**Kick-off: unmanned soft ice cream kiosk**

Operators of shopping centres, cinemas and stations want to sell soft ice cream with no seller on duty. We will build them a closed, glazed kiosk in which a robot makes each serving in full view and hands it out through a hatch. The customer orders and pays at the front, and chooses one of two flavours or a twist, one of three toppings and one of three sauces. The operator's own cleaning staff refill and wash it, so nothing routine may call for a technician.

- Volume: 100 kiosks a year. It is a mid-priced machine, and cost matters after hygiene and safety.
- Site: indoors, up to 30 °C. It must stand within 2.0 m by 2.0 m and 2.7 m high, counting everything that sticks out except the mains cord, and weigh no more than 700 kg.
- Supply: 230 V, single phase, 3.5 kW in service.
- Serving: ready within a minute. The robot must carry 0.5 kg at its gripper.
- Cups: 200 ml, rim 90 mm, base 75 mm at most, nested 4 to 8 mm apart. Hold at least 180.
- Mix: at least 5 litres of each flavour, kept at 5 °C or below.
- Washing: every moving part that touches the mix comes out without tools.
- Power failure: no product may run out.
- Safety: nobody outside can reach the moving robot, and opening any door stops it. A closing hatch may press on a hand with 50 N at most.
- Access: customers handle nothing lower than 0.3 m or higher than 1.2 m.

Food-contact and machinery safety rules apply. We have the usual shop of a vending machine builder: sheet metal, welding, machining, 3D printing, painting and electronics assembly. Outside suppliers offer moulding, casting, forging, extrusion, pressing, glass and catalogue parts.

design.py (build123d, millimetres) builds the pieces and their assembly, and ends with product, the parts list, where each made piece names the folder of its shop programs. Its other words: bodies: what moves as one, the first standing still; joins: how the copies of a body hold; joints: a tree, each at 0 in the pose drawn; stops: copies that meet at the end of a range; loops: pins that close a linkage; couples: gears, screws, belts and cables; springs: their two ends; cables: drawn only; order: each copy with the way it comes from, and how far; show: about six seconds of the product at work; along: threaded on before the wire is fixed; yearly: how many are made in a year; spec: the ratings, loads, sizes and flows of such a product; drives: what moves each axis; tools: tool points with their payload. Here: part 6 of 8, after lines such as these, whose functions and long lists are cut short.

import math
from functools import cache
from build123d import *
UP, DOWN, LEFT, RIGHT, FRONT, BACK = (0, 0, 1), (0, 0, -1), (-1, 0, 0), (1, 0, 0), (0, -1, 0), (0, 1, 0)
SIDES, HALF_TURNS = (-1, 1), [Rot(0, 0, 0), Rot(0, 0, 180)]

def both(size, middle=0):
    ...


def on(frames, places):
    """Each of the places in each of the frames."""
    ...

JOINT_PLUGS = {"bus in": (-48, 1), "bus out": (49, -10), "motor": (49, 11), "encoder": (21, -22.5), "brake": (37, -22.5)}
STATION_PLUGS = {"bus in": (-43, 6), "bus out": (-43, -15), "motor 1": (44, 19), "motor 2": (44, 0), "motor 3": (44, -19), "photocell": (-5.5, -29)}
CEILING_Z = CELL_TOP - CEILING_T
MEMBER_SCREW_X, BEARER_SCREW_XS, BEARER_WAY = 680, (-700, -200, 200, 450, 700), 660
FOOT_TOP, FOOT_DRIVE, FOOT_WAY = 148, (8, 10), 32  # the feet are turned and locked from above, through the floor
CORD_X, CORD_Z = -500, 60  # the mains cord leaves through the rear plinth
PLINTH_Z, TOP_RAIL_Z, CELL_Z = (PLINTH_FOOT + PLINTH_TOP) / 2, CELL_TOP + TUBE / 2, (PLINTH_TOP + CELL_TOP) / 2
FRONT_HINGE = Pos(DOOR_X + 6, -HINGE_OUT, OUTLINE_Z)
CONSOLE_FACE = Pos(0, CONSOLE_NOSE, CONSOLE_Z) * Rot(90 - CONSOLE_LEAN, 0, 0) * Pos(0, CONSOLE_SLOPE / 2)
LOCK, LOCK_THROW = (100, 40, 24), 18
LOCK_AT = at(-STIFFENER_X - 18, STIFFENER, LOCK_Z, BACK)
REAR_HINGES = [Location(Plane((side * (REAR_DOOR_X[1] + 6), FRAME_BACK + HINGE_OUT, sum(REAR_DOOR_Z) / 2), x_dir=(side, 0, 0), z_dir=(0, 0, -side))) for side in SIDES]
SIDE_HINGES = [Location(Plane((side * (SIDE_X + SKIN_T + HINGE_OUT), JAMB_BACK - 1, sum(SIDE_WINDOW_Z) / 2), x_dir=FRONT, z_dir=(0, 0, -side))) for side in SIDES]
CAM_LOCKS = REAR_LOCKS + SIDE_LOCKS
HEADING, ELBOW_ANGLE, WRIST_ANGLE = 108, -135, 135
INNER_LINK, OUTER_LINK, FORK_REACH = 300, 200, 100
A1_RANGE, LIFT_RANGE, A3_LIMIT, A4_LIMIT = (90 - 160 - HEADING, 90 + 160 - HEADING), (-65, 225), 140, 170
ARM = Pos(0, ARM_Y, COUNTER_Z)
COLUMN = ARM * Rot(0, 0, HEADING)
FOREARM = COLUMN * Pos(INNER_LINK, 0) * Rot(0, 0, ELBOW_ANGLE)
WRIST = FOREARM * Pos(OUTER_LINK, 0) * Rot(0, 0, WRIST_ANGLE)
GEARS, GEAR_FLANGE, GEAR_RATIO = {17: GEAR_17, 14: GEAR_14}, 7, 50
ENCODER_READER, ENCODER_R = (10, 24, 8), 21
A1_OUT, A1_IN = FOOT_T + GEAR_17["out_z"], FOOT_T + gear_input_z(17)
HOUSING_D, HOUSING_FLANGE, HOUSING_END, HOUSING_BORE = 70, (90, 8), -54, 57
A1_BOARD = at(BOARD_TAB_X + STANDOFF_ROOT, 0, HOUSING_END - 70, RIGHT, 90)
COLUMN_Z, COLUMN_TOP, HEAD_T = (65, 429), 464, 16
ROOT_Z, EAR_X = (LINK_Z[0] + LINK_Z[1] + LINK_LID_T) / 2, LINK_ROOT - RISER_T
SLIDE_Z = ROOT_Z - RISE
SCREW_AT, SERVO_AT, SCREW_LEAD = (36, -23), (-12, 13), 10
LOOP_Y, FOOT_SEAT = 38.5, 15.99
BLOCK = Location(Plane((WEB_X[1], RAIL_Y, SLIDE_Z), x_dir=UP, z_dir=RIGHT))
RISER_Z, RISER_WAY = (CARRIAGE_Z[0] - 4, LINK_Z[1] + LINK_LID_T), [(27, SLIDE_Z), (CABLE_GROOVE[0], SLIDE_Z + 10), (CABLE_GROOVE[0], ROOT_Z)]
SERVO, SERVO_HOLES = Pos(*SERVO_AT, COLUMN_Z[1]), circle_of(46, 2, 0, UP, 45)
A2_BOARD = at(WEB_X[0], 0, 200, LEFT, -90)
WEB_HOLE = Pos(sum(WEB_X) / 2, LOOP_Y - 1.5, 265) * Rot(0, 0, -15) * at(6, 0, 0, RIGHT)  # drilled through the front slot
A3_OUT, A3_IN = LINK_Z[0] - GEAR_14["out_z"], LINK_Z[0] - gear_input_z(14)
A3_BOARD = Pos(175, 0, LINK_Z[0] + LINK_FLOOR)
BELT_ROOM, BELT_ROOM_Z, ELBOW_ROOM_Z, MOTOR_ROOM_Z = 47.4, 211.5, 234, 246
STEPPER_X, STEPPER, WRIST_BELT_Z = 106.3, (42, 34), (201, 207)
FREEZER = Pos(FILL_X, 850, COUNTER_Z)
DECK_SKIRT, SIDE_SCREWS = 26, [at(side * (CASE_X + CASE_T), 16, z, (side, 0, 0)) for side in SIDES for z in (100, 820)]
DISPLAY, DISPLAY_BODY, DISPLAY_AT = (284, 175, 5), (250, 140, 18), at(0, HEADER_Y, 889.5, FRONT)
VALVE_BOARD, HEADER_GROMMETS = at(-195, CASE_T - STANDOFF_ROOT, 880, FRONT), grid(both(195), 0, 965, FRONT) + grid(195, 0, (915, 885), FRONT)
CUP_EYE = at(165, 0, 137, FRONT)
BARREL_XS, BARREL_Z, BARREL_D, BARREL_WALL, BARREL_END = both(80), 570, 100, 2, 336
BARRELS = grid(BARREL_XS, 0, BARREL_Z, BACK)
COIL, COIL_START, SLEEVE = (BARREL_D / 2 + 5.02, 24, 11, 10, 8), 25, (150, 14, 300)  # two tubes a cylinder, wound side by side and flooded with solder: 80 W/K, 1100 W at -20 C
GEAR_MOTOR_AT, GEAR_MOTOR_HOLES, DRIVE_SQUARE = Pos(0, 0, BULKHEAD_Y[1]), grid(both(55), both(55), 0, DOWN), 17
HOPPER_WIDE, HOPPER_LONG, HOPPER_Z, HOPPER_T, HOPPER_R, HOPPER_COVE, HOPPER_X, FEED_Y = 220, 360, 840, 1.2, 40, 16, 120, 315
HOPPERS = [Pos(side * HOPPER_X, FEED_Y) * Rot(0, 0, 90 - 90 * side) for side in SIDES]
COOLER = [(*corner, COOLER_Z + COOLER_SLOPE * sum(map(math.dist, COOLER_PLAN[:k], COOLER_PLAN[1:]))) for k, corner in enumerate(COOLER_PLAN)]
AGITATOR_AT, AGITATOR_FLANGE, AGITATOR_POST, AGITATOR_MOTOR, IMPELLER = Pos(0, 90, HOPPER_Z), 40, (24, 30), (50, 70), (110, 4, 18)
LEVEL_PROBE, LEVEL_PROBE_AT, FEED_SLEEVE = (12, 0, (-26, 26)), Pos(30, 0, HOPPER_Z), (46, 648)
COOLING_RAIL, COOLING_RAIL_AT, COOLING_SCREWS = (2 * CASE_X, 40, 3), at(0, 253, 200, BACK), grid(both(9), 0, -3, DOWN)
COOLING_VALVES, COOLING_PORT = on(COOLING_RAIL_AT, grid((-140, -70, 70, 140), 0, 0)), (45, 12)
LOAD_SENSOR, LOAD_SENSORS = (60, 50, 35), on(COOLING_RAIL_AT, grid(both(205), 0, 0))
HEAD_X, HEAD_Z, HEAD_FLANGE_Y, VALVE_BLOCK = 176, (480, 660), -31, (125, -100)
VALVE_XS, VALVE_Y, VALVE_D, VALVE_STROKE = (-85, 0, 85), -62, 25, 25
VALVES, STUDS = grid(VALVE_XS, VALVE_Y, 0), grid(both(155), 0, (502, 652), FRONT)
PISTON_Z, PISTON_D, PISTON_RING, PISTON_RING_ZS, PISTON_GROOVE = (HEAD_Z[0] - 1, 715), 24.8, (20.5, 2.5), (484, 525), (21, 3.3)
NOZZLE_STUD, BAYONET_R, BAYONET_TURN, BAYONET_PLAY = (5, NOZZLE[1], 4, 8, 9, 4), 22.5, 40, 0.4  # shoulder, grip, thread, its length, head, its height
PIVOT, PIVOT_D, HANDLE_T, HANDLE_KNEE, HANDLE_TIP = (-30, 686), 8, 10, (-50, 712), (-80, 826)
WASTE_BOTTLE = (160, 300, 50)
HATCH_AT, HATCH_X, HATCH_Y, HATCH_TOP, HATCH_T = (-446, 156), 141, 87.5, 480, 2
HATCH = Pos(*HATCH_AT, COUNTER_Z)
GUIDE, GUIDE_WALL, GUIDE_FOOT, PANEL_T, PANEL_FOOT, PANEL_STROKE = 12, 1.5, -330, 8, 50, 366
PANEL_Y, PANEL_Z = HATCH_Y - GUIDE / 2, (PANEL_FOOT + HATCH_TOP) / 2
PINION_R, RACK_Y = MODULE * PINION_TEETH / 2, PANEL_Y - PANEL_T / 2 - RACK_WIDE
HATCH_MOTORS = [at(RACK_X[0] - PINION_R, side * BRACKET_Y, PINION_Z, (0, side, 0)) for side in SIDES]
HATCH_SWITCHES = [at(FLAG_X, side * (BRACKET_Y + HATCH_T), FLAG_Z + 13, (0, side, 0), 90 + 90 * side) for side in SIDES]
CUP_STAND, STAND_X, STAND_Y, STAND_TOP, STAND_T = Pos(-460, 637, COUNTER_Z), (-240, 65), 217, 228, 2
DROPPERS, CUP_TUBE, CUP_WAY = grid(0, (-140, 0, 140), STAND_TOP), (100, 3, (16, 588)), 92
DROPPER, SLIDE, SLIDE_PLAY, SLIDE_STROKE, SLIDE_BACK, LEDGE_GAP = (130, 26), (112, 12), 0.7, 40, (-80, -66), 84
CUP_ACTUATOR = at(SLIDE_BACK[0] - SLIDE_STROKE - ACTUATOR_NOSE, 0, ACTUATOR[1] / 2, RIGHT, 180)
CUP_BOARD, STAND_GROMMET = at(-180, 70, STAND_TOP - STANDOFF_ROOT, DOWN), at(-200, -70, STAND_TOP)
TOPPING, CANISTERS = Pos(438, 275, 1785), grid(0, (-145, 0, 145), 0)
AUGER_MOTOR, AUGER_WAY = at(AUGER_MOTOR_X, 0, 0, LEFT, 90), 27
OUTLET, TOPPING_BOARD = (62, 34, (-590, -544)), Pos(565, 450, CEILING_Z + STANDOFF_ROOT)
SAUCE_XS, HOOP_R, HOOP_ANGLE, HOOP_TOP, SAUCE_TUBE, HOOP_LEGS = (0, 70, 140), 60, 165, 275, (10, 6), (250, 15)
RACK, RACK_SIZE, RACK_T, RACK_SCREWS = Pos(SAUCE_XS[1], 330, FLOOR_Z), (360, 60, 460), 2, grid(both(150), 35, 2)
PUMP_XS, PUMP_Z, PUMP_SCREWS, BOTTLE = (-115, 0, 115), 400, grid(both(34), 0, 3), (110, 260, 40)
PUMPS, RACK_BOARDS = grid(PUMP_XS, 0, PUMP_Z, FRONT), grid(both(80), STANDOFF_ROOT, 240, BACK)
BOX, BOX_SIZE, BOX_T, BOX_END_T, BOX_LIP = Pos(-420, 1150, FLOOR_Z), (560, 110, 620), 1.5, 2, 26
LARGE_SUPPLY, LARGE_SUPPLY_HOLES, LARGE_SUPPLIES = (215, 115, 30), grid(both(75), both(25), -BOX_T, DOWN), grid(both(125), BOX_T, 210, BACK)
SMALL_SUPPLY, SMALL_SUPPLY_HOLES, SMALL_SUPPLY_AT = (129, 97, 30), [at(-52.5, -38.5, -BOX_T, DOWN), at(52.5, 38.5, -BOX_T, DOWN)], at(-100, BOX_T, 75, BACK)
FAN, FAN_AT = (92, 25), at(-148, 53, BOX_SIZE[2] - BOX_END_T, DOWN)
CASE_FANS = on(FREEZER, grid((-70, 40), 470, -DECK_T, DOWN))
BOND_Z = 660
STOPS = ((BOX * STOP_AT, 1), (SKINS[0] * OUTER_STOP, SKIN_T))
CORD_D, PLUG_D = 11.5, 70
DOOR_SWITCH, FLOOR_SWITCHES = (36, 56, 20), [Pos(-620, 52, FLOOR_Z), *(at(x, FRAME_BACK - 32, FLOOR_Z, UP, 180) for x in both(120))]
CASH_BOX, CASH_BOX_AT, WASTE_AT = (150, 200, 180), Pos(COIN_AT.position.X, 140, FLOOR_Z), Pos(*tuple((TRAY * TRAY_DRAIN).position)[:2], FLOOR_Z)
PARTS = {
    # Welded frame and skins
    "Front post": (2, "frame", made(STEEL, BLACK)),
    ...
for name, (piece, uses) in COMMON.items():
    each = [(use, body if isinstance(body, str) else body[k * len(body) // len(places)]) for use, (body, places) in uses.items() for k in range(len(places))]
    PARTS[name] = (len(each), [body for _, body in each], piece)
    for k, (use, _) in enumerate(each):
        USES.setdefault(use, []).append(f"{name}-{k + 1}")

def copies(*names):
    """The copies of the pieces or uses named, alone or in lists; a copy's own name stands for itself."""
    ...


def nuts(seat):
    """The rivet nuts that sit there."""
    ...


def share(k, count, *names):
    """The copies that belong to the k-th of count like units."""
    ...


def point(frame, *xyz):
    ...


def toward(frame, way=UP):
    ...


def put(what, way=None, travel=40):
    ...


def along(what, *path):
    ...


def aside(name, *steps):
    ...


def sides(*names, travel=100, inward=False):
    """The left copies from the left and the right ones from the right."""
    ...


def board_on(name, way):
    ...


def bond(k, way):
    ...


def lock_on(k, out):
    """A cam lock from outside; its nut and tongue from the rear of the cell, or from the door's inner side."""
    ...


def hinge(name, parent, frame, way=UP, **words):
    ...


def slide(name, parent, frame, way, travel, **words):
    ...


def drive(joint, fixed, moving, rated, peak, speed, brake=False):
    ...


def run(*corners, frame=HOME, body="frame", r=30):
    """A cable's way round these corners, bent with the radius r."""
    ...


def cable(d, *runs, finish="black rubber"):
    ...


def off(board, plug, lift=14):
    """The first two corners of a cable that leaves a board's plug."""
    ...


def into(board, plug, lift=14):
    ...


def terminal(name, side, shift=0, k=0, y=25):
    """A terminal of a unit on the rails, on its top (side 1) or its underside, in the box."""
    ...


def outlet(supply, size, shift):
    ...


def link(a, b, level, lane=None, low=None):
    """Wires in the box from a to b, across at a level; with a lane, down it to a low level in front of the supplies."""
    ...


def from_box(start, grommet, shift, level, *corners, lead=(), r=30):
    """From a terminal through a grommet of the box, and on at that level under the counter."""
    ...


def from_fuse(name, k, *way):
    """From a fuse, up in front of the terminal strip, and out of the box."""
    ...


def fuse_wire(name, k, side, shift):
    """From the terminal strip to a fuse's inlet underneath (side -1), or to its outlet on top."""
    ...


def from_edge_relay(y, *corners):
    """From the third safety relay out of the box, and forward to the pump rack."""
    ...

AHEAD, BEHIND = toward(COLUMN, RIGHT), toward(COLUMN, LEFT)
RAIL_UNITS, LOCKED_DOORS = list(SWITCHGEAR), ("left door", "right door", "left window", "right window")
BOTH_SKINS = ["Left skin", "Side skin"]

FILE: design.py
JOINTS = [
    hinge("A1", "frame", ARM * Pos(0, 0, A1_OUT), moves="column", range=list(A1_RANGE), after={"A2": 110}),
    hinge("base rotor", "frame", ARM * Pos(0, 0, A1_IN)),
    slide("A2", "column", COLUMN * BLOCK, RIGHT, LIFT_RANGE, moves="carriage", after={"A1": -HEADING}),
    hinge("ball screw", "column", COLUMN * Pos(*SCREW_AT, COLUMN_Z[1])),
    hinge("lift rotor", "column", COLUMN * SERVO),
    hinge("A3", "carriage", FOREARM * Pos(0, 0, A3_OUT), moves="forearm", range=list(both(A3_LIMIT, -ELBOW_ANGLE)), after={"A1": -HEADING}),
    hinge("elbow rotor", "carriage", FOREARM * Pos(0, 0, A3_IN)),
    hinge("A4", "forearm", WRIST * Pos(0, 0, BELT_ROOM_Z), moves="wrist", range=list(both(A4_LIMIT, -WRIST_ANGLE))),
    hinge("wrist rotor", "forearm", FOREARM * Pos(STEPPER_X, 0, BELT_ROOM_Z)),
    *[hinge(f"beater {k + 1}", "frame", FREEZER * barrel * GEAR_MOTOR_AT) for k, barrel in enumerate(BARRELS)],
    *[hinge(f"agitator {k + 1}", "frame", FREEZER * hopper * AGITATOR_AT * Pos(0, 0, AGITATOR_POST[1] / 2), lifts_off=True) for k, hopper in enumerate(HOPPERS)],
    *[slide(f"valve {k + 1}", "frame", FREEZER * valve * Pos(0, 0, PISTON_RING_ZS[1]), UP, (0, VALVE_STROKE)) for k, valve in enumerate(VALVES)],
    *[hinge(f"handle {k + 1}", "frame", FREEZER * valve * Pos(0, *PIVOT), RIGHT) for k, valve in enumerate(VALVES)],
    *[slide(f"cup slide {k + 1}", "frame", CUP_STAND * dropper * CUP_ACTUATOR, DOWN, (0, SLIDE_STROKE)) for k, dropper in enumerate(DROPPERS)],
    *[hinge(f"auger {k + 1}", "frame", TOPPING * canister * AUGER_MOTOR) for k, canister in enumerate(CANISTERS)],
    *[slide(name, "frame", HATCH * Pos(0, side * PANEL_Y, PANEL_Z), DOWN, (0, PANEL_STROKE)) for name, side in zip(("hatch door", "shutter"), SIDES)],
    *[hinge(name, "frame", Pos((HATCH * motor).position), BACK) for name, motor in zip(("door pinion", "shutter pinion"), HATCH_MOTORS)],
    hinge("front door", "frame", FRONT_HINGE, range=[0, 195], after={"bolt": LOCK_THROW}, holds_by="hand"),
    slide("bolt", "front door", LOCK_AT * Pos(0, 0, LOCK[2] / 2), RIGHT, (0, LOCK_THROW)),
    *[hinge(name, "frame", place, range=[0, swing], after={f"{name} cam": 90}, holds_by="hand") for name, place, swing in zip(LOCKED_DOORS, REAR_HINGES + SIDE_HINGES, (180, 180, 170, 170))],
    *[hinge(f"{name} cam", name, place, range=[0, 90], holds_by=[f"Cam lock-{k + 1}", f"Lock plug-{k + 1}"]) for k, (name, place) in enumerate(zip(LOCKED_DOORS, CAM_LOCKS))],
]

COUPLES = [
    {"follows": "base rotor", "drive": "A1", "ratio": -GEAR_RATIO, "between": ["Base wave generator-1", "Base reducer output-1"], "unit": True},
    {"follows": "ball screw", "drive": "A2", "ratio": -360 / SCREW_LEAD, "between": ["Ball screw-1", "Ball nut-1"], "unit": True},
    {"follows": "lift rotor", "drive": "ball screw", "between": ["Servo pulley-1", "Screw pulley-1"], "belt": "Lift belt-1"},
    {"follows": "elbow rotor", "drive": "A3", "ratio": -GEAR_RATIO, "between": ["Elbow wave generator-1", "Elbow reducer output-1"], "unit": True},
    {"follows": "wrist rotor", "drive": "A4", "between": ["Stepper pulley-1", "Wrist pulley-1"], "belt": "Wrist belt-1"},
    *[{"follows": pinion, "drive": panel, "ratio": math.degrees(1 / PINION_R), "between": [f"Pinion-{k + 1}", f"Rack-{k + 1}"]}
      for k, (pinion, panel) in enumerate((("door pinion", "hatch door"), ("shutter pinion", "shutter")))],
]

DRIVES = [
    drive("A1", "Base stator-1", "Base magnet ring-1", 10, 30, 90),
    drive("A2", "Lift servo-1", "Lift servo rotor-1", 100, 300, 150, brake=True),
    drive("A3", "Elbow stator-1", "Elbow magnet ring-1", 4, 12, 120),
    # At 120 rpm the stepper gives about 0.21 N m of the 0.26 that it holds; through the belt, 4 to 1 at 95%, that is 0.8 N m
    drive("A4", "Wrist stepper-1", "Wrist stepper rotor-1", 0.7, 0.8, 180),
    *[drive(f"beater {k}", f"Beater motor-{k}", f"Beater drive-{k}", 33, 60, 1122) for k in (1, 2)],
    *[drive(f"agitator {k}", f"Agitator-{k}", f"Impeller-{k}", 0.3, 0.5, 360) for k in (1, 2)],
    *[drive(f"valve {k}", f"Valve actuator-{k}", f"Valve actuator rod-{k}", 200, 250, 25) for k in (1, 2, 3)],
    *[drive(f"cup slide {k}", f"Cup actuator-{k}", f"Cup actuator rod-{k}", 60, 80, 40) for k in (1, 2, 3)],
    *[drive(f"auger {k}", f"Auger motor-{k}", f"Auger motor shaft-{k}", 0.65, 1.5, 600) for k in (1, 2, 3)],
    # The hatch motors would stall at 83 N, but their clutches slip at 50; their board turns them back at 40 N, and the door's also when the safety edge trips at 25 N
    *[drive(name, f"Hatch motor-{k + 1}", f"Hatch motor shaft-{k + 1}", 36, 50, 150) for k, name in enumerate(("hatch door", "shutter"))],
    drive("bolt", "Bolt lock-1", "Lock bolt-1", 10, 15, 100),
]

FRAME_STEPS = [
    put("Front plinth"), *sides("Front post"), put([*copies("Front rail"), "Top front rail", "Lock keeper"], FRONT, 80), put("Glazing bar", FRONT, 60), put("Crush sleeve", UP, 50),
    put("Side plinth", BACK, 100), put("Rear plinth", BACK, 100), put("Rear post", BACK, 100), *sides("Side rail"), put("Top side rail", UP, 60), put("Top rear rail", BACK, 100),
    put(copies("Bearer")[:2], DOWN, 150), put(copies("Bearer")[2:], UP, 60), put("Trimmer", UP, 60),
    put("Castor plate", DOWN, 120), put("Cross member", UP, 60), put("Arm plate", UP, 60), put("Cam keeper", BACK, 60),
    *sides("Jamb", "Latch post", "Shut post", "Shut rail", "Side sill", BOTH_SKINS, "Corner filler"), put("Fascia", FRONT, 120), put("Earth weld stud-1", BACK, 15), put(copies("Earth weld stud")[1:3], FRONT, 15),
    *[put(share(k, 2, "Side hinge door leaf", "Side hinge pin leaf"), (side, 0, 0)) for k, side in enumerate(SIDES)],
    put([nuts("member"), nuts("roof"), *nuts("bearer")[:4]], UP, 15), put(nuts("bearer")[4:], DOWN, 15), *bond(1, BACK), *bond(2, FRONT), *bond(3, FRONT),
    put(["Castor fork", "Castor wheel"], DOWN, 110), put("Castor bolt", DOWN, 15),
    put("Levelling foot", DOWN, FOOT_TOP), put("Foot nut", UP, 50), put(share(0, 2, "Cord grommet"), FRONT, 15), put(share(1, 2, "Cord grommet"), BACK, 15),
    put("Arm dowel", UP, 30), put(share(0, 2, "Bearer grommet"), FRONT, 15), put(share(1, 2, "Bearer grommet"), BACK, 15),
    *sides("Kick plate", "Door pad", "Upright stop strip", "Level stop strip", travel=20), put("Stop button-2", LEFT), put(share(1, 2, "Stop button screw"), RIGHT, 15),
    *[put(share(3 + k, 6, what), way) for k, way in enumerate((RIGHT, LEFT, LEFT)) for what in (nuts("switch"), "Door switch", "Door switch screw")], *sides("Trimmer grommet", travel=15),
]

ELECTRICS_STEPS = [
    along("Floor", (0, 0, 1), (0, 1600, 0)), put("Floor screw", UP, 15), put("Mains gland", UP), put("Gland nut", DOWN, 20),
    put(["Floor rivet nut", "Condenser rivet nut", *nuts("switch")[:6]], UP, 15), put(copies("Door switch")[:3], UP), put(copies("Door switch screw")[:6], UP),
    aside("box", put("Box shell"), put("Box bottom", DOWN), put("Box top", UP), put(nuts("shell"), BACK, 15), put(nuts("fan"), DOWN, 15), put("Box grommet", UP, 15), put("Box fan", DOWN), put("Fan screw", DOWN),
          put(["Arm supply", "Station supply", "Computer supply", "Mounting rail"], BACK, 130), put(["Large supply screw", "Small supply screw", "Earth stud"], FRONT, 20),
          put(["Mounting rail screw", "Earth washer", "Breaker rail spacer"], BACK, 130), put(["Earth nut", "Breaker rail"], BACK, 130), put("Breaker rail screw", BACK, 130), put(RAIL_UNITS, BACK, 130)),
    along("@box", (0, 0, 30), (0, 500, 0)), put("Box foot screw", UP, 15),
    aside("box cover", put("Box cover"), put("Stop button-1", BACK), put(share(0, 2, "Stop button screw"), FRONT, 15)), along("@box cover", (0, 20, 0), (0, 0, 30), (0, 400, 0)), put("Box cover screw", BACK, 15),
    aside("pumps", put("Pump rack"), put(nuts("pump"), FRONT, 15), *board_on("Rack", BACK), put("Sauce pump", FRONT, 90), put("Pump screw", FRONT, 15)),
    along("@pumps", (0, 0, 10), (0, -450, 0)), put("Pump rack screw", UP, 15),
    along("Condensing unit", (0, 0, 30), (0, 550, 0)), put("Condenser bolt", UP, 20), put("Air collar", BACK, 100),
]

CEILING_STEPS = [
    *[aside(f"auger {k + 1}", put(f"Auger hub-{k + 1}"), put(f"Auger-{k + 1}", LEFT, 50)) for k in range(3)],
    *[aside(f"canister {k + 1}", put(f"Canister trough-{k + 1}"), put(f"Canister end-{2 * k + 1}", LEFT), put(f"Canister end-{2 * k + 2}", RIGHT), put(f"Chute elbow-{k + 1}", LEFT),
            put(f"Auger hood-{k + 1}", UP, 180), put(f"Chute-{k + 1}", DOWN), put(f"Chute screw-{k + 1}", BACK, 15), put(f"Outlet-{k + 1}", DOWN)) for k in range(3)],
    *[aside(f"canister lid {k}", put(f"Canister lid-{k}"), put(f"Lid plug-{k}", DOWN)) for k in (1, 2, 3)],
    aside("toppings", put("Topping shelf"), put(["Auger motor", "Auger motor shaft"], RIGHT), put("Auger motor screw", LEFT, 15), put([f"@auger {k}" for k in (1, 2, 3)], LEFT, 280),
          put("Auger screw", toward(AUGER_MOTOR, RIGHT), 15), put([f"@canister {k}" for k in (1, 2, 3)], LEFT, 300), put("Canister stud", DOWN, 15), put("Canister nut", DOWN, 20),
          put("Topping", UP, 200), put([f"@canister lid {k}" for k in (1, 2, 3)], UP), put("Hanger", UP, 240), put("Hanger foot screw", DOWN, 15)),
    aside("ceiling", put("Ceiling"), put(["Ceiling grommet", *copies("Cable sleeve")[3:]], UP, 15), *board_on("Topping", UP), put(nuts("lamp"), DOWN, 15), put(["Ceiling lamp", "Rear lamp"], DOWN), put("Lamp screw", DOWN, 50),
          put("@toppings", DOWN), put("Hanger top screw", UP, 15)),
    along("@ceiling", (0, 0, -30), (0, 1600, 0)), put("Ceiling screw", DOWN, 45),
]

FREEZER_STEPS = [
    *[aside(f"cylinder {k}", put(f"Freezing cylinder-{k}"), put(share(k - 1, 2, "Evaporator coil"), BACK, 340), put(f"Cylinder end-{k}", BACK),
            put(f"Drip pipe-{k}", DOWN), put(f"Feed tube-{k}", UP), put(f"Temperature probe-{k + 2}", DOWN)) for k in (1, 2)],
    *[aside(f"hopper {k}", put(f"Hopper-{k}"), put(f"Hopper cooler-{k}", DOWN, 140), put([f"Temperature probe-{k}", f"Level probe-{k}", f"Agitator-{k}"], DOWN)) for k in (1, 2)],
    *[aside(f"beater {k + 1}", put(f"Beater disc-{2 * k + 2}"), put(f"Beater shaft-{k + 1}", BACK), put(share(k, 2, "Beater helix"), FRONT), put(share(k, 2, "Beater bar"), FRONT, 330),
            put(f"Beater disc-{2 * k + 1}", FRONT), put(share(k, 2, "Pusher pin"), FRONT), put(f"Beater seal-{k + 1}", BACK, 80),
            *[put(share(2 * k + j, 4, "Scraper"), way, 30) for j, way in enumerate((RIGHT, LEFT))]) for k in range(2)],
    *[aside(f"piston {k + 1}", put(f"Piston-{k + 1}"), put(f"Handle pin-{k + 1}", RIGHT, 28), {"put": share(k, 3, "Piston ring"), "in_place": "opened"}) for k in range(3)],
    *[aside(f"baffle {k}", put(f"Baffle rod-{k}"), put(f"Baffle key-{k}", FRONT), {"put": [f"Baffle ring-{k}"], "in_place": "opened"}) for k in (1, 2)],
    aside("head", put("Freezer head"), put(["Nozzle screw", "Nozzle ring"], DOWN),
          *[put(f"Nozzle-{k + 1}", DOWN) | {"turn": {"at": point(FREEZER * valve, 0, 0, HEAD_Z[0]), "axis": list(UP), "angle": -BAYONET_TURN}} for k, valve in enumerate(VALVES)],
          put(["@baffle 1", "@baffle 2", "Head ring"], BACK), put("Clevis", UP), put("Clevis screw", UP), put([f"@piston {k}" for k in (1, 2, 3)], UP, 200),
          put("Draw handle", (0, -0.9231, 0.3846), 70), put("Pivot rod", RIGHT, 220), *sides("Pivot nut", travel=20)),
    *[aside(f"draw rod {k}", put(f"Draw rod-{k}"), *[put(name, UP, 130) for name in (thumb, lower, f"Spring seat-{k}", upper, lock, f"Valve spring-{k}")])
      for k in (1, 2, 3) for thumb, lower, upper, lock in [share(k - 1, 3, "Thumb nut", "Spring nut", "Draw rod nut")]],
    aside("cooling valves", put("Cooling rail"), put(["Cooling valve", "Pressure regulator", "Load sensor"], BACK), put("Cooling screw", FRONT, 15)),
    *[aside(f"lid {k}", put(f"Hopper lid-{k}"), put(f"Lid knob-{k}", UP), put(share(k - 1, 2, "Knob screw"), DOWN, 20)) for k in (1, 2)],
    aside("header", put("Header"), put(nuts("deck")[::2], UP, 15), put("Freezer display", FRONT), put("Display screw", BACK, 15)),
    aside("photocell", put("Fill photocell"), put(share(0, 2, "Fill photocell nut"), FRONT)),
    aside("freezer back", put("Freezer back"), put(nuts("deck")[1::2], UP, 15)),
    aside("freezer", put("Freezer front"), put(["Earth weld stud-4", "Valve standoff"], BACK, 15), put(["Boss plate", "Valve bracket"], FRONT), put(["@cylinder 1", "@cylinder 2"], BACK), put("Motor bulkhead", BACK), put(["@hopper 1", "@hopper 2"], UP),
          put(["Beater motor", "Beater drive"], BACK), put(copies("Beater motor bolt")[::2], FRONT, 17), along(copies("Beater motor bolt")[1::2], (0, -36, 0), (0, 0, -15), (600, 0, 0)),
          *sides(nuts("side"), "Freezer side", "Side screw"), put("Freezer deck", UP), *bond(4, BACK),
          *[along(f"Cylinder insulation-{k}", (0, 0, 80), (side * 110, 0, 0), (0, 700, 0)) for k, side in zip((1, 3), SIDES)], put(copies("Cylinder insulation")[1::2], DOWN, 650),
          *[{"put": [jacket], "in_place": "poured"} for jacket in copies("Hopper jacket")], put("@cooling valves", DOWN, 260), put("@photocell", FRONT), put(share(1, 2, "Fill photocell nut"), BACK),
          put(["Head stud", "Header grommet", nuts("valve")], FRONT), *board_on("Valve", FRONT)[1:], put(["Valve actuator", "Valve actuator rod"], FRONT, 80), put("Valve actuator screw", FRONT), put([f"@draw rod {k}" for k in (1, 2, 3)], DOWN, 20),
          along("@header", (0, 0, -DECK_SKIRT), (0, -130, 0)), put(copies("Deck screw")[::2], UP, 15), put(["@beater 1", "@beater 2"], FRONT, 460), put("Pusher", FRONT, 130),
          put("@head", FRONT, 310), put("Hand nut", FRONT), put(["Air tube", "Impeller"], UP, 230), put(["@lid 1", "@lid 2"], UP)),
    along("@freezer", (0, 0, 8), (0, 900, 0)), put(copies("Freezer screw")[::2], UP, 15), put("@freezer back", BACK, 200),
    put([*copies("Freezer screw")[1::2], *copies("Deck screw")[1::2]], UP, 15),
]

# Both belts are endless: each is hooked slack over its motor's flanged pulley, then slid onto the plain one with the motor eased, not wound
ARM_STEPS = [
    aside("collar", put("Base collar"), put("Base seal", UP)),
    aside("neck", put("Neck"), put("Base guard tube", DOWN)),
    aside("column", put("Column"), put("Cable sleeve-1", toward(COLUMN * WEB_HOLE), 60), put("Lift rail", AHEAD, 60), put("Rail screw", AHEAD, 60), *board_on("Lift", BEHIND)),
    aside("carriage", put("Carriage"), put("Rail block", BEHIND), put("Block screw", AHEAD, 45), put(["Ball screw", "Ball nut"], DOWN, 200), put("Nut screw", DOWN, 20)),
    aside("servo", put(["Lift servo", "Lift servo rotor"]), put("Servo pulley", UP), put("Servo pulley screw", AHEAD, 15)),
    aside("column head", put("Column head"), put(["Thrust bearing outer-2", "Thrust bearing inner-2"], DOWN), put(["Thrust bearing outer-1", "Thrust bearing inner-1"], DOWN),
          put("Bearing retainer", DOWN), put("Retainer screw", DOWN, 15), put("Upper buffer", DOWN), put("@servo", DOWN), put("Servo screw", UP)),
    aside("elbow rotor", put("Elbow hub"), put("Elbow magnet ring", UP), put("Elbow encoder ring", UP)),
    aside("inner link", put("Inner link"), put(["Link dowel", "Cable sleeve-2"], BEHIND, 15), put(["Elbow reducer housing", "Elbow reducer output", "Elbow wave generator"], DOWN), put("Elbow flange screw", DOWN, 20),
          put("Elbow stator", UP), put("@elbow rotor", UP), put("Elbow hub screw", UP)),
    aside("link lid", put("Link lid"), put("Elbow encoder", DOWN), put("Elbow encoder screw", UP, 15)),
    aside("stepper", put("Stepper plate"), put(["Wrist stepper", "Wrist stepper rotor"], UP), put("Stepper screw", DOWN, 15), put("Stepper pulley", DOWN, 15)),
    aside("spindle", put("Wrist spindle"), put("Wrist pulley", UP), put("Wrist pulley screw", toward(WRIST, RIGHT), 20), put("Wrist encoder ring", UP), put("Tool pin", DOWN, 15)),
    aside("outer link", put("Outer link"), put("Elbow guard tube", UP), put("Wrist encoder", DOWN), put("Wrist encoder screw", UP),
          put(["Wrist bearing outer-1", "Wrist bearing inner-1"], UP), put("Spindle spacer", UP), put(["Wrist bearing outer-2", "Wrist bearing inner-2"], UP),
          put("@spindle", DOWN, 50), put("Spindle washer", UP), put("Spindle screw", UP), put("Wrist plug", UP), put("@stepper", DOWN, 50), put("Stepper plate screw", DOWN),
          {"put": ["Wrist belt-1"], "in_place": "wound"}),
    aside("base rotor", put("Base hub"), put("Base magnet ring", DOWN), put("Base encoder ring", DOWN)),
    aside("base motor", put("Motor housing"), put("Base stator", UP, 50)),
    aside("end cover", put("End cover"), put(["End cover grommet", "Cable sleeve-3"], UP, 15), put("Base encoder", UP), put("Base encoder screw", DOWN, 15), *board_on("Base", RIGHT)),
    aside("column cover", put("Column cover"), put("Badge plate", BEHIND)), aside("riser", put("Riser"), put("Riser dowel", BEHIND, 15)),
    aside("arm", put(["Base reducer housing", "Base reducer output", "Base wave generator"]), put("@collar", UP), put("@neck", UP, 100), put("Neck screw", UP), put("Column sole", UP), put("Sole screw", UP),
          put(["Foot bearing outer", "Foot bearing inner"], UP), put("Lower buffer", UP), put("@column", UP, 50), put("Column foot screw", DOWN, 20), put("@carriage", UP, 380),
          put("@column head", UP, 150), put("Column head screw", UP), put("Screw lock nut", UP), put("Screw pulley", UP), put("Screw pulley screw", AHEAD, 25),
          {"put": ["Lift belt-1"], "in_place": "wound"}, put("Column cap", UP), put("Cap screw", UP), put("Cover strip", AHEAD), put("Strip screw", AHEAD, 15),
          put("@column cover", BEHIND), put("Column cover screw", BEHIND, 15), put("@riser", AHEAD), put("Riser screw", AHEAD, 25),
          put("@inner link", AHEAD), put("Link screw", AHEAD, 20), *board_on("Elbow", UP),
          put("@link lid", UP), put("Link lid screw", UP, 15), put("@outer link", DOWN, 80), put("Elbow output screw", DOWN, 50),
          put("Stepper driver", DOWN), put("Stepper driver screw", DOWN), put("Outer cover", DOWN), put("Outer cover screw", DOWN, 15),
          put("Wrist seal", DOWN), put("Fork", DOWN), put("Fork screw", DOWN, 15), put("Arm foot", DOWN, 70), put("Base flange screw", DOWN), put("@base rotor", DOWN), put("Base hub screw", DOWN),
          put("@base motor", DOWN, 60), put("Housing screw", DOWN, 60)),
    aside("tray", put("Drip tray"), put("Tray end-1", RIGHT), put("Tray end-2", LEFT), put("Tray drain", DOWN), put("Grate", UP)), along("@tray", (0, 0, 130), (0, 950, 0)),
    along("@arm", (0, 0, 120), (0, 1300, 0)), along("Arm bolt", (0, 0, -100), (0, -600, 0)), put("@end cover", DOWN), put("End cover screw", DOWN, 15),
]

STATION_STEPS = [
    *[aside(f"panel {k + 1}", put(f"Hatch panel-{k + 1}"), put(share(k, 2, "Rack", "Panel flag"), (0, -side, 0)), put(share(k, 2, "Rack screw", "Flag screw"), (0, -side, 0), 20)) for k, side in enumerate(SIDES)],
    *[aside(f"clutch {k + 1}", put(f"Clutch hub-{k + 1}"), *[put(share(k, 2, name), (0, side, 0), 20) for name in ("Clutch washer", "Pinion", "Clutch plate", "Clutch spring", "Clutch nut")])
      for k, side in enumerate(SIDES)],
    aside("hatch drive", put("Drive bracket"), put(nuts("seat"), UP, 15),
          *[step for k, side in enumerate(SIDES) for step in (along(share(k, 2, "Hatch motor", "Hatch motor shaft"), (0, -26 * side, 0), (0, 0, -60)), put(share(k, 2, "Hatch motor screw"), (0, side, 0), 15))],
          *[put(share(k, 2, what), (0, side, 0)) for k, side in enumerate(SIDES) for what in (nuts("hatch switch"), "Hatch switch", "Hatch switch screw")],
          *[put(f"@clutch {k + 1}", (0, side, 0)) for k, side in enumerate(SIDES)], put("Clutch screw", RIGHT, 15)),
    aside("cup seat", put("Cup seat"), put("Cup photocell", DOWN)),
    aside("hatch", put("Hatch floor"), put(copies("Panel guide")[1:3], BACK), put(copies("Panel guide")[::3], FRONT), put("Hatch side-1", RIGHT), put("Hatch side-2", LEFT), put("Hatch end-1", BACK), put("Hatch end-2", FRONT), put("Roof lug", UP),
          put(copies("Panel stop pin")[1:3], BACK, 15), put(copies("Panel stop pin")[::3], FRONT, 15), put(["@panel 1", "@panel 2"], UP, 440),
          along("@hatch drive", (-6, 0, 0), (0, 0, -460)), put("@cup seat", UP, 400), put("Seat screw", UP, 380), put("Photocell nut", DOWN, 450), put("Hatch roof", UP), put("Hatch roof screw", UP, 15)),
    *[aside(f"cup slide {k}", put([f"Cup actuator-{k}", f"Cup actuator rod-{k}"]), put(f"Cup slide-{k}", RIGHT), put(f"Slide washer-{k}", RIGHT), put(f"Slide screw-{k}", RIGHT)) for k in (1, 2, 3)],
    *[aside(f"cup tube {k}", put(f"Cup tube-{k}"), put(f"Tube flange-{k}", DOWN)) for k in (1, 2, 3)],
    aside("cups", put("Cup stand"), put("Stand wall", DOWN, 240), *board_on("Cup", DOWN), put(["Stand grommet", nuts("stand")], UP, 15), put([f"@cup slide {k}" for k in (1, 2, 3)], UP),
          put("Cup actuator screw", UP), put("Dropper", UP), put([f"@cup tube {k}" for k in (1, 2, 3)], UP), put("Dropper screw", UP, 50)),
    along("@cups", (0, 0, 130), (100, 0, 0), (0, -950, 0)), along("Stand screw", (0, 0, 15), (0, 0, 1000)),
    along("@hatch", (0, 0, 450), (0, -300, 0)), along("Hatch screw", (0, 0, 600), (0, -400, 0)),
    *[aside(f"spout {k}", put(f"Spout flange-{k}"), put(f"Sauce spout-{k}", UP, 60)) for k in (1, 2, 3)],
    along([f"@spout {k}" for k in (1, 2, 3)], (0, 0, 170), (0, -300, 0)), put("Spout nut", DOWN), put("Hose union", DOWN),
]

# The pin leaves are welded to the frame, those of the side doors through the skin to the jambs, before it is coated, and the doors hung by their pins; here each steel door's hinge comes whole with its door
DOOR_STEPS = [
    put("Front pane", FRONT, 60), put("Window arch", FRONT, 60), put("Window sill", FRONT, 60),
    aside("tunnel", put("Tunnel half-1"), put("Tunnel half-2", UP), put("Hatch frame", FRONT), put("Safety edge", BACK)), put("@tunnel", FRONT, 120),
    along(["Sauce bottle", "Cash box", "Drip pan"], (0, 0, 5), (0, -400, 0)), put("Bottle bung", UP, 20),
    aside("front door", put("Front door"), put("Door upright", BACK), put(["Door rail", "Lock rail"], BACK), put("Console", FRONT), put("Console cheek", FRONT, 170), put("Earth weld stud-5", BACK, 15),
          put(["Front hinge door leaf", "Front hinge pin leaf"], FRONT), put("Level door trim", FRONT), put("Upright door trim", FRONT), put(["Touch screen", "Card reader"], toward(CONSOLE_FACE)),
          put(["Card reader screw", "Touch screen screw"], toward(CONSOLE_FACE, DOWN), 15), put(["Coin acceptor", "Slot bezel", "Square bezel"], FRONT, 130), put("Coin acceptor screw", FRONT, 20),
          put(["Coin acceptor nut", "Receipt printer", "Code scanner"], BACK), put("Lock rail rivet nut", BACK, 15), put(["Bolt lock", "Lock bolt", "Door hub"], BACK),
          put(["Bezel screw", "Lock screw", "Door hub screw"], BACK), *bond(5, BACK)),
    along("@front door", (17, 0, 0), (0, -200, 0)),
    *[aside(f"side door {k + 1}", put(f"Side pane-{k + 1}"), put(share(k, 2, "Pane bush", "Lock plate"), (-side, 0, 0))) for k, side in enumerate(SIDES)],
    # The side hinges are welded on with the frame; each one's free leaf is swung out while its pane goes onto the studs
    *[step for k, side in enumerate(SIDES) for step in (
        along(f"@side door {k + 1}", (12 * side, 0, 0), (0, 40, 0), (60 * side, 0, 0)) | {"aside": {f"Side hinge door leaf-{k + 1}": [30 * side, 0, 0]}},
        along(share(k, 2, "Pane nut"), (-25 * side, 0, 0), (0, 1100, 0), (-105 * side, 0, 0), (0, 500, 0)),
        *(put(share(k, 2, trim), (side, 0, 0)) for trim in ("Level side trim", "Upright side trim")), *lock_on(k + 2, (side, 0, 0)))],
    *[aside(f"rear door {k + 1}", put(f"Rear door-{k + 1}"), put(share(k, 2, "Rear door upright"), FRONT), put(share(k, 2, "Rear door rail"), FRONT), put(f"Earth weld stud-{k + 6}", FRONT, 15),
            put(share(k, 2, "Rear hinge door leaf", "Rear hinge pin leaf"), BACK), put(f"Door liner-{k + 1}", FRONT), put(share(k, 2, "Insect screen", "Cell filter"), FRONT),
            *bond(k + 6, FRONT), *lock_on(k, BACK)) for k in range(2)],
    along(["@rear door 1", "@rear door 2"], (0, 0, -12), (0, 100, 0)),
]

ROOF_STEPS = [
    put("Roof", UP), put("Roof screw", UP, 15),
    aside("roof lid", put("Roof lid"), put("Lid tray", DOWN), put("Roof lid nut", UP, 15)), put("@roof lid", UP, 60), along("Roof lid screw", (0, 0, -100), (0, 500, 0)),
    aside("sign", put("Sign sole"), put("Sign face-1", FRONT), put("Sign spacer", BACK), put("Sign face-2", BACK), put("Sign band", UP, 320)),
    put("@sign", UP), along("Sign bolt", (0, 0, -57), (0, -8, 0), (0, 0, -400), (0, -100, 0)),
]

# Rails, all from the box, behind the isolator and the earth leakage breaker:
#   230 V in by a 32 A plug and a cord 3 x 2.5, which the earth leakage breaker's C25 trip protects. The compressor takes 5.3 A and each beater motor (750 W at its shaft) 4.9 A,
#     each by its own circuit breaker, contactor and cable 3 x 1.5; the three supplies take 1.4 A in service and 4 A at their ratings, by the fourth breaker.
#     That is 16.6 A and 3.5 kW in a twist draw, and 19.2 A at most. The controller starts the three motors 3 s apart.
#   48 V 7.3 A, through the two safety contactors, with RS-485 (2 x 1.5 + 2 x 0.25): base board (A1 stator, encoder), lift board (A2 servo, brake, encoder),
#     elbow board (A3 stator, encoder) and stepper driver (A4 stepper, encoder), one after the other.
#   24 V 14.6 A: through the same contactors to the station boards (valve board; cup board: three actuators; topping board: three auger motors;
#     rack boards: three pumps and the waste level; unswitched to controller, safety relays, three fans, lamps,
#     and the freezer's controller with its four temperature probes, two level probes, two load sensors, two agitators and four cooling valves.
#     Each branch has its fuse: 2 A for the lamps (1.25 A), for the fans (0.25 A) and for controller, relays, coils and switches (1.4 A), all on cores of 0.25;
#     3.15 A for the freezer's controller (2.1 A, cores of 0.5); 5 A for each station bus (racks and cups, valves, toppings: 2.5 A at once, cores of 1).
#     Nothing is sold without a cup, with the waste full, or from a hopper that is low, over 5 C or not stirred.
#   12 V 8.5 A: computer, router, and by the door's loom and hub the screen, card reader, coin acceptor, printer, scanner and bolt lock.
#   Earth: from the box's stud and terminals to the welded frame and the freezer, and across their hinges to the three steel doors.
# Both stop buttons and the six switches of doors and roof lid open both channels of the first safety relay, which drops both safety contactors and the beaters' contactors; springs then shut the draw valves.
# The second relay, in series with the first, holds only while at least one hatch switch sees its panel shut.
# The third reads the safety edge. The door motor's lead runs through its contacts, which a diode bridges in the opening direction only;
# its signal contact goes to the spare input of the hatch's board, which then opens the door fully.
# Freezing stops when a beater's power has risen to the value set for firm product, and starts again with a draw or when the probe by the ports warms.
# A cylinder's cooling valve is fed through the fourth pole of its beater's contactor, so a standing beater is never frozen in; the hoppers stay chilled by their own valves.
UNDER, OVER = 805, TOP_RAIL_Z
(HATCH_BOARD, PUMP_BOARD), MOTOR_PLUGS = on(RACK, RACK_BOARDS), [STATION_PLUGS[f"motor {k}"] for k in (1, 2, 3)]

STATION_OUT, ARM_OUT, COMPUTER_OUT = ([outlet(supply, size, shift) for shift in (-10, -30, 30)] for supply, size in zip((*LARGE_SUPPLIES, SMALL_SUPPLY_AT), (LARGE_SUPPLY, LARGE_SUPPLY, SMALL_SUPPLY)))
EARTH = "#7cb518 plastic"
COOLING_XS, (_, COOLING_Y, COOLING_IN), COOLING_OUT = [valve.position.X for valve in COOLING_VALVES], point(COOLING_RAIL_AT, 0, *COOLING_PORT), COOLING_RAIL_AT.position.Z + COOLING_PORT[0]
COIL_ENDS = [both(round(COIL[0]), x) for x in BARREL_XS]
COOLER_FEEDS, COOLER_DRAINS = ([[point(hopper, x, y - out, z) for out in (50, -1)] for hopper in HOPPERS] for x, y, z in (COOLER[-1], COOLER[0]))
LIQUID_LINE = [(542, 211, -637), (542, 170, -637), (542, 170, -200), (195, 545, -120), (195, 545, 110), (195, COOLING_Y, 110)]
SUCTION_LINE = [(205, 570, 80), (205, 570, -90), (147, 150, -240), (147, 150, -577), (147, 211, -577)]


def to_display(dx, dz, grommet=1):
    """Through one of the header's right grommets to the freezer's controller."""
    x, _, z = point(Pos(dx, 0, dz) * HEADER_GROMMETS[grommet], 0, 0, 0)
    return (x, 25, z), (x, -60, z), (x - 35, -105, z - 50 + dx), (DISPLAY_BODY[0] / 2 - 1, -105, z - 50 + dx)


CABLES = [
    # mains, earth, and the wiring of the box
    cable(CORD_D, from_box(terminal("Terminal strip", 1, -38), 0, 0, 835, (None, 1340, None), (None, 1340, CORD_Z), (CORD_X, 1340, CORD_Z), (CORD_X, 1610, CORD_Z),
                           (CORD_X, 1670, PLUG_D / 2), (CORD_X, 1701, PLUG_D / 2), r=35)),
    cable(2.5, run((200, 5, 62), (200, 12, 62), (262, 12, 62), (262, 12, 445), (2, 12, 445), terminal("Terminal strip", -1, 40, y=12), frame=BOX, r=10), finish=EARTH),
    cable(3, from_box(terminal("Terminal strip", 1, 38, y=12), 7, -4.5, UNDER - 19, (None, 1480, None), (-735, 1480, None), (-771, 1534, 720), (-771, 1534, BOND_Z + 3)), finish=EARTH),
    cable(3, from_box(terminal("Terminal strip", 1, 42, y=12), 7, 0, UNDER - 14, (None, 1420, None), (205, 1420, None), (205, 1420, 1030), (-154, 1420, 1030), (-154, 855.5, 1030), (-154, 855.5, 993)), finish=EARTH),
    cable(3, run((744, 75.5, BOND_Z - 3), (744, 75.5, 600), (705, 120, 540)), run((640, 80, 540), (620, 35, 600), (620, 4, 630), (620, 4, BOND_Z - 3), body="front door"), finish=EARTH),
    *[cable(3, run((side * 771, 1534, BOND_Z - 3), (side * 771, 1534, 600), (side * 735, 1490, 550)),
            run((side * 690, 1510, 550), (side * 680, 1574, 600), (side * 680, 1574, BOND_Z - 3), body=door), finish=EARTH) for side, door in zip(SIDES, LOCKED_DOORS)],
    link(terminal("Terminal strip", 1, -38, y=12), terminal("Isolator", 1, y=12), 578), link(terminal("Isolator", -1), terminal("Earth leakage breaker", -1), 435),
    *[link(terminal("Earth leakage breaker", 1, y=15 + 10 * k), terminal("Circuit breaker", 1, k=k, y=15 + 10 * k), 565) for k in range(4)],
    *[link(terminal("Circuit breaker", -1, k=breaker, y=y), terminal("Contactor", -1, k=k, y=y), 440) for breaker, k, y in ((0, 2, 42), (1, 3, 48), (2, 4, 54))],
    *[link(terminal("Circuit breaker", -1, k=3, y=18 + 6 * k), end, 428, -250 - 6 * k, low) for k, (end, low) in enumerate(((STATION_OUT[2], 290), (ARM_OUT[2], 283), (COMPUTER_OUT[2], 138)))],
    *[link(terminal("Contactor", -1, 8 * k, y=20 + 8 * k), end, 422, 156 + 8 * k, 275 + 22 * k) for k, end in enumerate((ARM_OUT[0], STATION_OUT[0]))],
    link(terminal("Contactor", 1), terminal("Contactor", 1, k=1), 565), link(terminal("Contactor", -1, k=1, y=34), terminal("Terminal strip", -1, 30, y=34), 447),
    link(terminal("Terminal strip", -1, 20), STATION_OUT[1], 434, 172, 140), link(terminal("Ordering computer", -1, 20), COMPUTER_OUT[0], 292, 8, 130),
    link(terminal("Ordering computer", -1, 40), terminal("Router", -1), 290), link(terminal("Ordering computer", -1, -45), terminal("Controller", -1, 45), 290),
    link(terminal("Ordering computer", 1, -50), terminal("Terminal strip", -1, 0), 440), link(terminal("Controller", 1, 50, y=32), terminal("Terminal strip", -1, -35, y=32), 440),
    link(terminal("Safety relay", -1), terminal("Controller", -1, -45), 290), link(terminal("Safety relay", 1, y=15), terminal("Terminal strip", -1, -20, y=15), 420),
    link(terminal("Safety relay", 1, y=62), terminal("Contactor", -1, y=62), 432), link(terminal("Controller", 1, y=62), terminal("Contactor", -1, 12, 2, 68), 422),
    cable(5, run(terminal("Safety relay", 1, y=75), (-215, 75, 440), (-170, 96, 440), (170, 96, 440), (170, 113, 440), frame=BOX, r=15)),
    cable(3, run((-103, 75, 600), (-70, 75, 600), (-70, 75, 450), (116.2, 40, 430), terminal("Small fuse", 1, k=1, y=40), frame=BOX, r=12)),
    # the 24 V fuses: their feeds, unswitched and switched, and the wires from those of the controls and the station buses to their terminals
    *[fuse_wire(name, k, -1, shift) for name, shift in (("Small fuse", 20), ("Freezer fuse", 20), ("Station fuse", 30)) for k in range(PARTS[name][0])],
    fuse_wire("Small fuse", 2, 1, -20), *[fuse_wire("Station fuse", k, 1, shift) for k, shift in enumerate((-7, 1, 28))],
    # arm: feed, through the hollow base, the loop in the column, the links, and the leads of motors, brake and encoders
    # Through A1 and A3 the bus is four loose, greased FEP cores without a sheath, which wind round each other as the joint turns; each bundle is drawn as one cable
    cable(7, from_box(terminal("Terminal strip", 1, 20), 3, -3.8, UNDER, (None, 700, None), (40, 700, None), (40, 479, 760), *into(ARM * A1_BOARD, JOINT_PLUGS["bus in"], 56))),
    cable(6, run(*off(A1_BOARD, JOINT_PLUGS["bus out"], 12), (0, 0, -66), (0, 0, -30), frame=ARM, r=18),
          run((0, 0, 40), (0, 0, 85), (-24, 1, 120), *into(A2_BOARD, JOINT_PLUGS["bus in"], 18), frame=COLUMN, body="column", r=18)),
    cable(4, run(*off(A1_BOARD, JOINT_PLUGS["motor"], 14), (0, -21, -66), (0, -21, -50), (0, -24, -42), frame=ARM, r=12)),
    cable(3, run(*off(A1_BOARD, JOINT_PLUGS["encoder"], 20), (ENCODER_R, 0, -78), (ENCODER_R, 0, HOUSING_END + 1), frame=ARM, r=9)),
    *[cable(d, run(*off(A2_BOARD, JOINT_PLUGS[plug], lift), (x, y, 280), (x, y, 298), frame=COLUMN, body="column", r=3 * d))
      for d, plug, lift, x, y in ((5, "motor", 16, -20, 15), (3, "brake", 14, -16, 6), (3, "encoder", 20, -23, 5))],
    # A flat high-flex cable 12 x 1.5 (8 x 0.25) rolls in the column at ten times its thickness; its ends are slit and bundled, and bonded into the riser's groove
    cable(1.5, run(*off(A2_BOARD, JOINT_PLUGS["bus out"], 24), (-31, 30, 265), (-4, 41, 265), (21, 35, 265), (18, LOOP_Y, 240), frame=COLUMN, body="column", r=8),
          run((18, LOOP_Y, 230), (18, LOOP_Y, 107), (48, LOOP_Y, 107), (48, LOOP_Y, 147), frame=COLUMN, body="column", r=15),
          run((48, LOOP_Y, SLIDE_Z - 14), (48, LOOP_Y, SLIDE_Z), (56, *RISER_WAY[0]), *((EAR_X + 5, *p) for p in RISER_WAY), (100, *RISER_WAY[-1]), (112, 4, 300), *into(A3_BOARD, JOINT_PLUGS["bus in"], 22),
              frame=COLUMN, body="carriage", r=6)),
    cable(4, run(*off(A3_BOARD, JOINT_PLUGS["motor"], 31), (271, 8, 309), (274, 8, 306), frame=COLUMN, body="carriage", r=12)),
    cable(3, run(*off(A3_BOARD, JOINT_PLUGS["encoder"], 34), (243, -10, 312), (290, -12, 312), (317, -6, 312), frame=COLUMN, body="carriage", r=10)),
    cable(4, run(*off(A3_BOARD, JOINT_PLUGS["bus out"], 24), (244, 0, 312), (INNER_LINK, 0, 312), (INNER_LINK, 0, 290), frame=COLUMN, body="carriage", r=12),
          run((0, 0, 245), (0, 0, 225), (25, 0, 225), frame=FOREARM, body="forearm", r=12)),
    cable(4, run((53, 0, 226), (STEPPER_X - 20, 0, 226), frame=FOREARM, body="forearm")),
    cable(2.5, run((48, 8, 223), (48, 8, 204), (62, 21.5, 204), (156, 21.5, 204), (158, 18, 218), (166, 6, 218), (175, 6, 218), frame=FOREARM, body="forearm", r=8)),
    # stations
    cable(7, from_box(terminal("Terminal strip", 1, 28), 3, 3.8, UNDER - 15, (None, 900, None), (None, 900, 387), (None, 420, 387), *into(HATCH_BOARD, STATION_PLUGS["bus in"], 72))),
    cable(6, run(*off(HATCH_BOARD, STATION_PLUGS["bus out"], 50), *into(PUMP_BOARD, STATION_PLUGS["bus in"], 50), r=20)),
    *[cable(4, run(*off(PUMP_BOARD, plug, 80 - 8 * k), (SAUCE_XS[1] + x, 428 - 4 * k, 500), (SAUCE_XS[1] + x, 425, 553), (SAUCE_XS[1] + x, 397, 553), r=12)) for k, (plug, x) in enumerate(zip(MOTOR_PLUGS, PUMP_XS))],
    cable(4, from_edge_relay(72, *into(HATCH_BOARD, MOTOR_PLUGS[0], 60))), cable(4, from_edge_relay(76.5, (-480, 120.5, 500), (-480, 120.5, 940), (-451, 120.5, 940))),
    cable(3, from_edge_relay(81, *into(HATCH_BOARD, MOTOR_PLUGS[2], 60))),
    cable(4, run(*off(HATCH_BOARD, MOTOR_PLUGS[1], 22), (-150, 371, 368), (-468, 191.5, 500), (-468, 191.5, 940), (-451, 191.5, 940), r=14)),
    cable(3, run(*off(HATCH_BOARD, STATION_PLUGS["photocell"]), (-150, 362, 430), (*HATCH_AT, 480), (*HATCH_AT, 958), r=12)),
    cable(6, run(*off(PUMP_BOARD, STATION_PLUGS["bus out"], 110), (-620, 707, 408), (-620, 707, 980), *into(CUP_STAND * CUP_BOARD, STATION_PLUGS["bus in"], 50))),
    *[cable(4, run(*off(CUP_BOARD, plug, 24 + 6 * k), (-200, -70 + 4.2 * (k - 1), 180), (-200, -70 + 4.2 * (k - 1), 262), (-236, y, 262), (-236, y, 240), (-224, y, 240), frame=CUP_STAND, r=12))
      for k, (plug, y) in enumerate(zip(MOTOR_PLUGS, (-140, 0, 140)))],
    cable(6, from_box(terminal("Terminal strip", 1, -7), 2, -3.8, UNDER + 12, (None, 1400, None), (215, 1400, None), (215, 1400, 1000), (-119, 1400, 1000), (-119, 900, 1000), (-119, 900, 1835), (-119, 795, 1835),
                      *into(FREEZER * VALVE_BOARD, STATION_PLUGS["bus in"], 40))),
    *[cable(4, run(*off(VALVE_BOARD, plug, 20 + 10 * k), (-135, -62 - 5 * (k - 1), 985), (x, -62 - 5 * (k - 1), 985), (x, -62 - 5 * (k - 1), 959), frame=FREEZER, r=12))
      for k, (plug, x) in enumerate(zip(MOTOR_PLUGS, VALVE_XS))],
    cable(4, from_fuse("Freezer fuse", 0, 8, -4.5, UNDER - 10, (None, 1385, None), (235, 1385, None), (235, 1385, 1020), (331, 1385, 1020), (331, 920, 1020), (331, 920, 1835),
                      *(point(FREEZER, *p) for p in to_display(0, 0)))),
    *[cable(2.5, run(*way, *to_display(dx, dz), frame=FREEZER, r=10)) for (dx, dz), way in zip(((-4, 4), (4, -4), (-4, -4), (4, 4)), (
        [(-120, 434, 837), (-120, 535, 837), (-120, 535, 750), (-20, 535, 750), (-20, 90, 750), (191, 60, 969)], [(120, 196, 837), (120, 90, 837), (199, 60, 961)],
        *([(x + 9, 10, 517), (x + 68, 10, 517), (x + 80, 10, 540), (x + 80, 10, 690), (191 + 8 * k, 70 + 10 * k, 961 + 8 * k)] for k, x in enumerate(BARREL_XS))))],
    cable(7, from_box(terminal("Terminal strip", 1, 1), 2, 3.8, UNDER - 8, (None, 1484, None), (730, 1484, None), (730, 1484, OVER), (BEARER_WAY - 3, 1420, OVER), (BEARER_WAY - 3, 570, OVER), (522, 560, OVER + 12),
                      *into(TOPPING_BOARD, STATION_PLUGS["bus in"], 16))),
    *[cable(4, run(*off(TOPPING_BOARD, plug), (716 + 4.2 * k, 440 - 15 * k, OVER + 10), (716 + 4.2 * k, 347, OVER), (716 + 4.2 * k, 347, 2020), (716.5, y, 1960), (716.5, y, 1884), r=12))
      for k, (plug, y) in enumerate(zip(MOTOR_PLUGS, (420, 275, 130)))],
    *[cable(2.5, run((x, FEED_Y, HOPPER_Z - 25), (x, FEED_Y, 780), (x, 70, 780), (195, 60, 915 + dz), *to_display(0, dz, 2), frame=FREEZER, r=10)) for x, dz in zip(both(HOPPER_X + LEVEL_PROBE_AT.position.X), both(5.5))],
    *[cable(3, run((x, y, z), (x, y, 745), (x, 80, 745), (195, 60, 885 + dz), *to_display(0, dz, 3), frame=FREEZER, r=10))
      for hopper, dz in zip(HOPPERS, both(4)) for x, y, z in [point(hopper * AGITATOR_AT, 0, 0, 1 - AGITATOR_MOTOR[1])]],
    *[cable(3, run((x, y, z), (x, y, 275), (x, 150, 275), (260 + dx, 85, 275), (260 + dx, 85, 885), *to_display(dx, 0, 3), frame=FREEZER, r=12))
      for sensor, dx in zip(LOAD_SENSORS, both(4)) for x, y, z in [point(sensor, 0, 1 - LOAD_SENSOR[1] / 2, 15)]],
    *[cable(3, run((x, 318, 200), (x, 345, 200), (250 + dx, 345, 200), (250 + dx, 345, 260), (250 + dx, 70 + dz, 260), (250 + dx, 70 + dz, 915), *to_display(dx, dz, 2), frame=FREEZER, r=12))
      for x, (dx, dz) in zip(COOLING_XS, ((-4, 2), (4, -2), (-4, -2), (4, 2)))],
    cable(3, run(point(CUP_EYE, 0, 0, -25), point(CUP_EYE, 0, 0, -60), (-190, 60, 137), (-190, 60, 965), (-190, -45, 965), *into(VALVE_BOARD, STATION_PLUGS["photocell"], 30), frame=FREEZER, r=12)),
    cable(3, run(*(point(WASTE_AT, 0, -20, WASTE_BOTTLE[1] + z) for z in (7, 50)), *into(PUMP_BOARD, STATION_PLUGS["photocell"], 130), r=12)),
    *[cable(3, from_fuse("Small fuse", 1, 10, 3.5 * k - 5.5, UNDER + 22, (None, 1250 + 5 * k, None), (x, 1250 + 5 * k, None), (x, 1250 + 5 * k, z - 12), (x, y - FAN[0] / 2 + 1, z - 12)))
      for k, (x, y, z) in enumerate(fan.position for fan in CASE_FANS)],
    # the hatch's switches and safety edge, and their relays
    *[cable(4, run(*(point(BOX, *p) for p in (terminal("Safety relay", 1, k=1 + (k > 1), y=y), (192 + 23 * (k > 1), y, 435), (245, y, 435), (245, y, 648))), (-175, 1100, 780), *way, r=14))
      for k, (y, way) in enumerate(zip((40.5, 45, 49.5), (
          *([(x, y, 780), (x, y, z)] for x, y, z in (point(HATCH * switch, 0, 1 - DOOR_SWITCH[1] / 2, 8) for switch in HATCH_SWITCHES)),
          [(-630, 340, 780), (-630, 130, 780), (-630, 130, 995), (-594, 56.5, 995), (-594, 56.5, 1340), (-561, 56.5, 1340), (-561, 56.5, 1321)])))],
    link(terminal("Safety relay", -1, y=70), terminal("Safety relay", -1, k=1, y=70), 292),
    *[link(terminal("Safety relay", side, -8, k=2), terminal("Diode terminal", side), 360 + 68 * side) for side in SIDES],
    link(terminal("Safety relay", 1, k=2, y=15), terminal("Terminal strip", -1, 10, y=15), 428),
    # lamps, one after the other
    cable(3.5, from_fuse("Small fuse", 0, 8, 0, UNDER - 18, (None, 1484, None), (737.5, 1484, None), (737.5, 1484, OVER + 10), (-92, 1420, OVER + 10), (-92, 1400, OVER), (-92, 1400, CEILING_Z))),
    *[cable(3.5, run(*way, r=12)) for way in (
        [(-88, 1400, CEILING_Z), (-88, 1400, OVER), (BEARER_WAY + 4.5, 1410, OVER), (BEARER_WAY + 4.5, 570, OVER), (642, 535, OVER), (642, 535, CEILING_Z)],
        [(638, 535, CEILING_Z), (638, 535, OVER), (-640, 535, OVER), (-640, 535, CEILING_Z)])],
    # freezer motors and compressor
    *[cable(7, from_box(terminal("Contactor", 1, k=3 + (side > 0)), 6, 3.8 * side, UNDER - 5 * side, (None, 1430 + 8 * side, None), (255, 1430 + 8 * side, None), (255, 1430 + 8 * side, z), (x, 1300, z), (x, y, z)))
      for side, sensor in zip(SIDES, LOAD_SENSORS) for x, y, z in [point(FREEZER * sensor, 0, 12, LOAD_SENSOR[2] - 1)]],
    *[cable(7, run((x, y, z), (x, 1220, z), (motor, 1350, z), (motor, 1350, 1241)))
      for motor, sensor in zip((46, 206), LOAD_SENSORS) for x, y, z in [point(FREEZER * sensor, 0, -12, LOAD_SENSOR[2] - 1)]],
    cable(7, from_box(terminal("Contactor", 1, k=2), 5, 0, UNDER - 20, (None, 1120, None), (420, 1100, None), (420, 1100, 325), (420, 1143, 325))),
    # the outer stop button, the front door's loom, and the door switches
    cable(4, from_box(terminal("Terminal strip", 1, 22, y=38), 10, 3, UNDER + 15, (None, 1060, None), (-720, 1060, None), (-720, 250, None), *(point(STOPS[1][0], 0, 0, z) for z in (-72, 1)))),
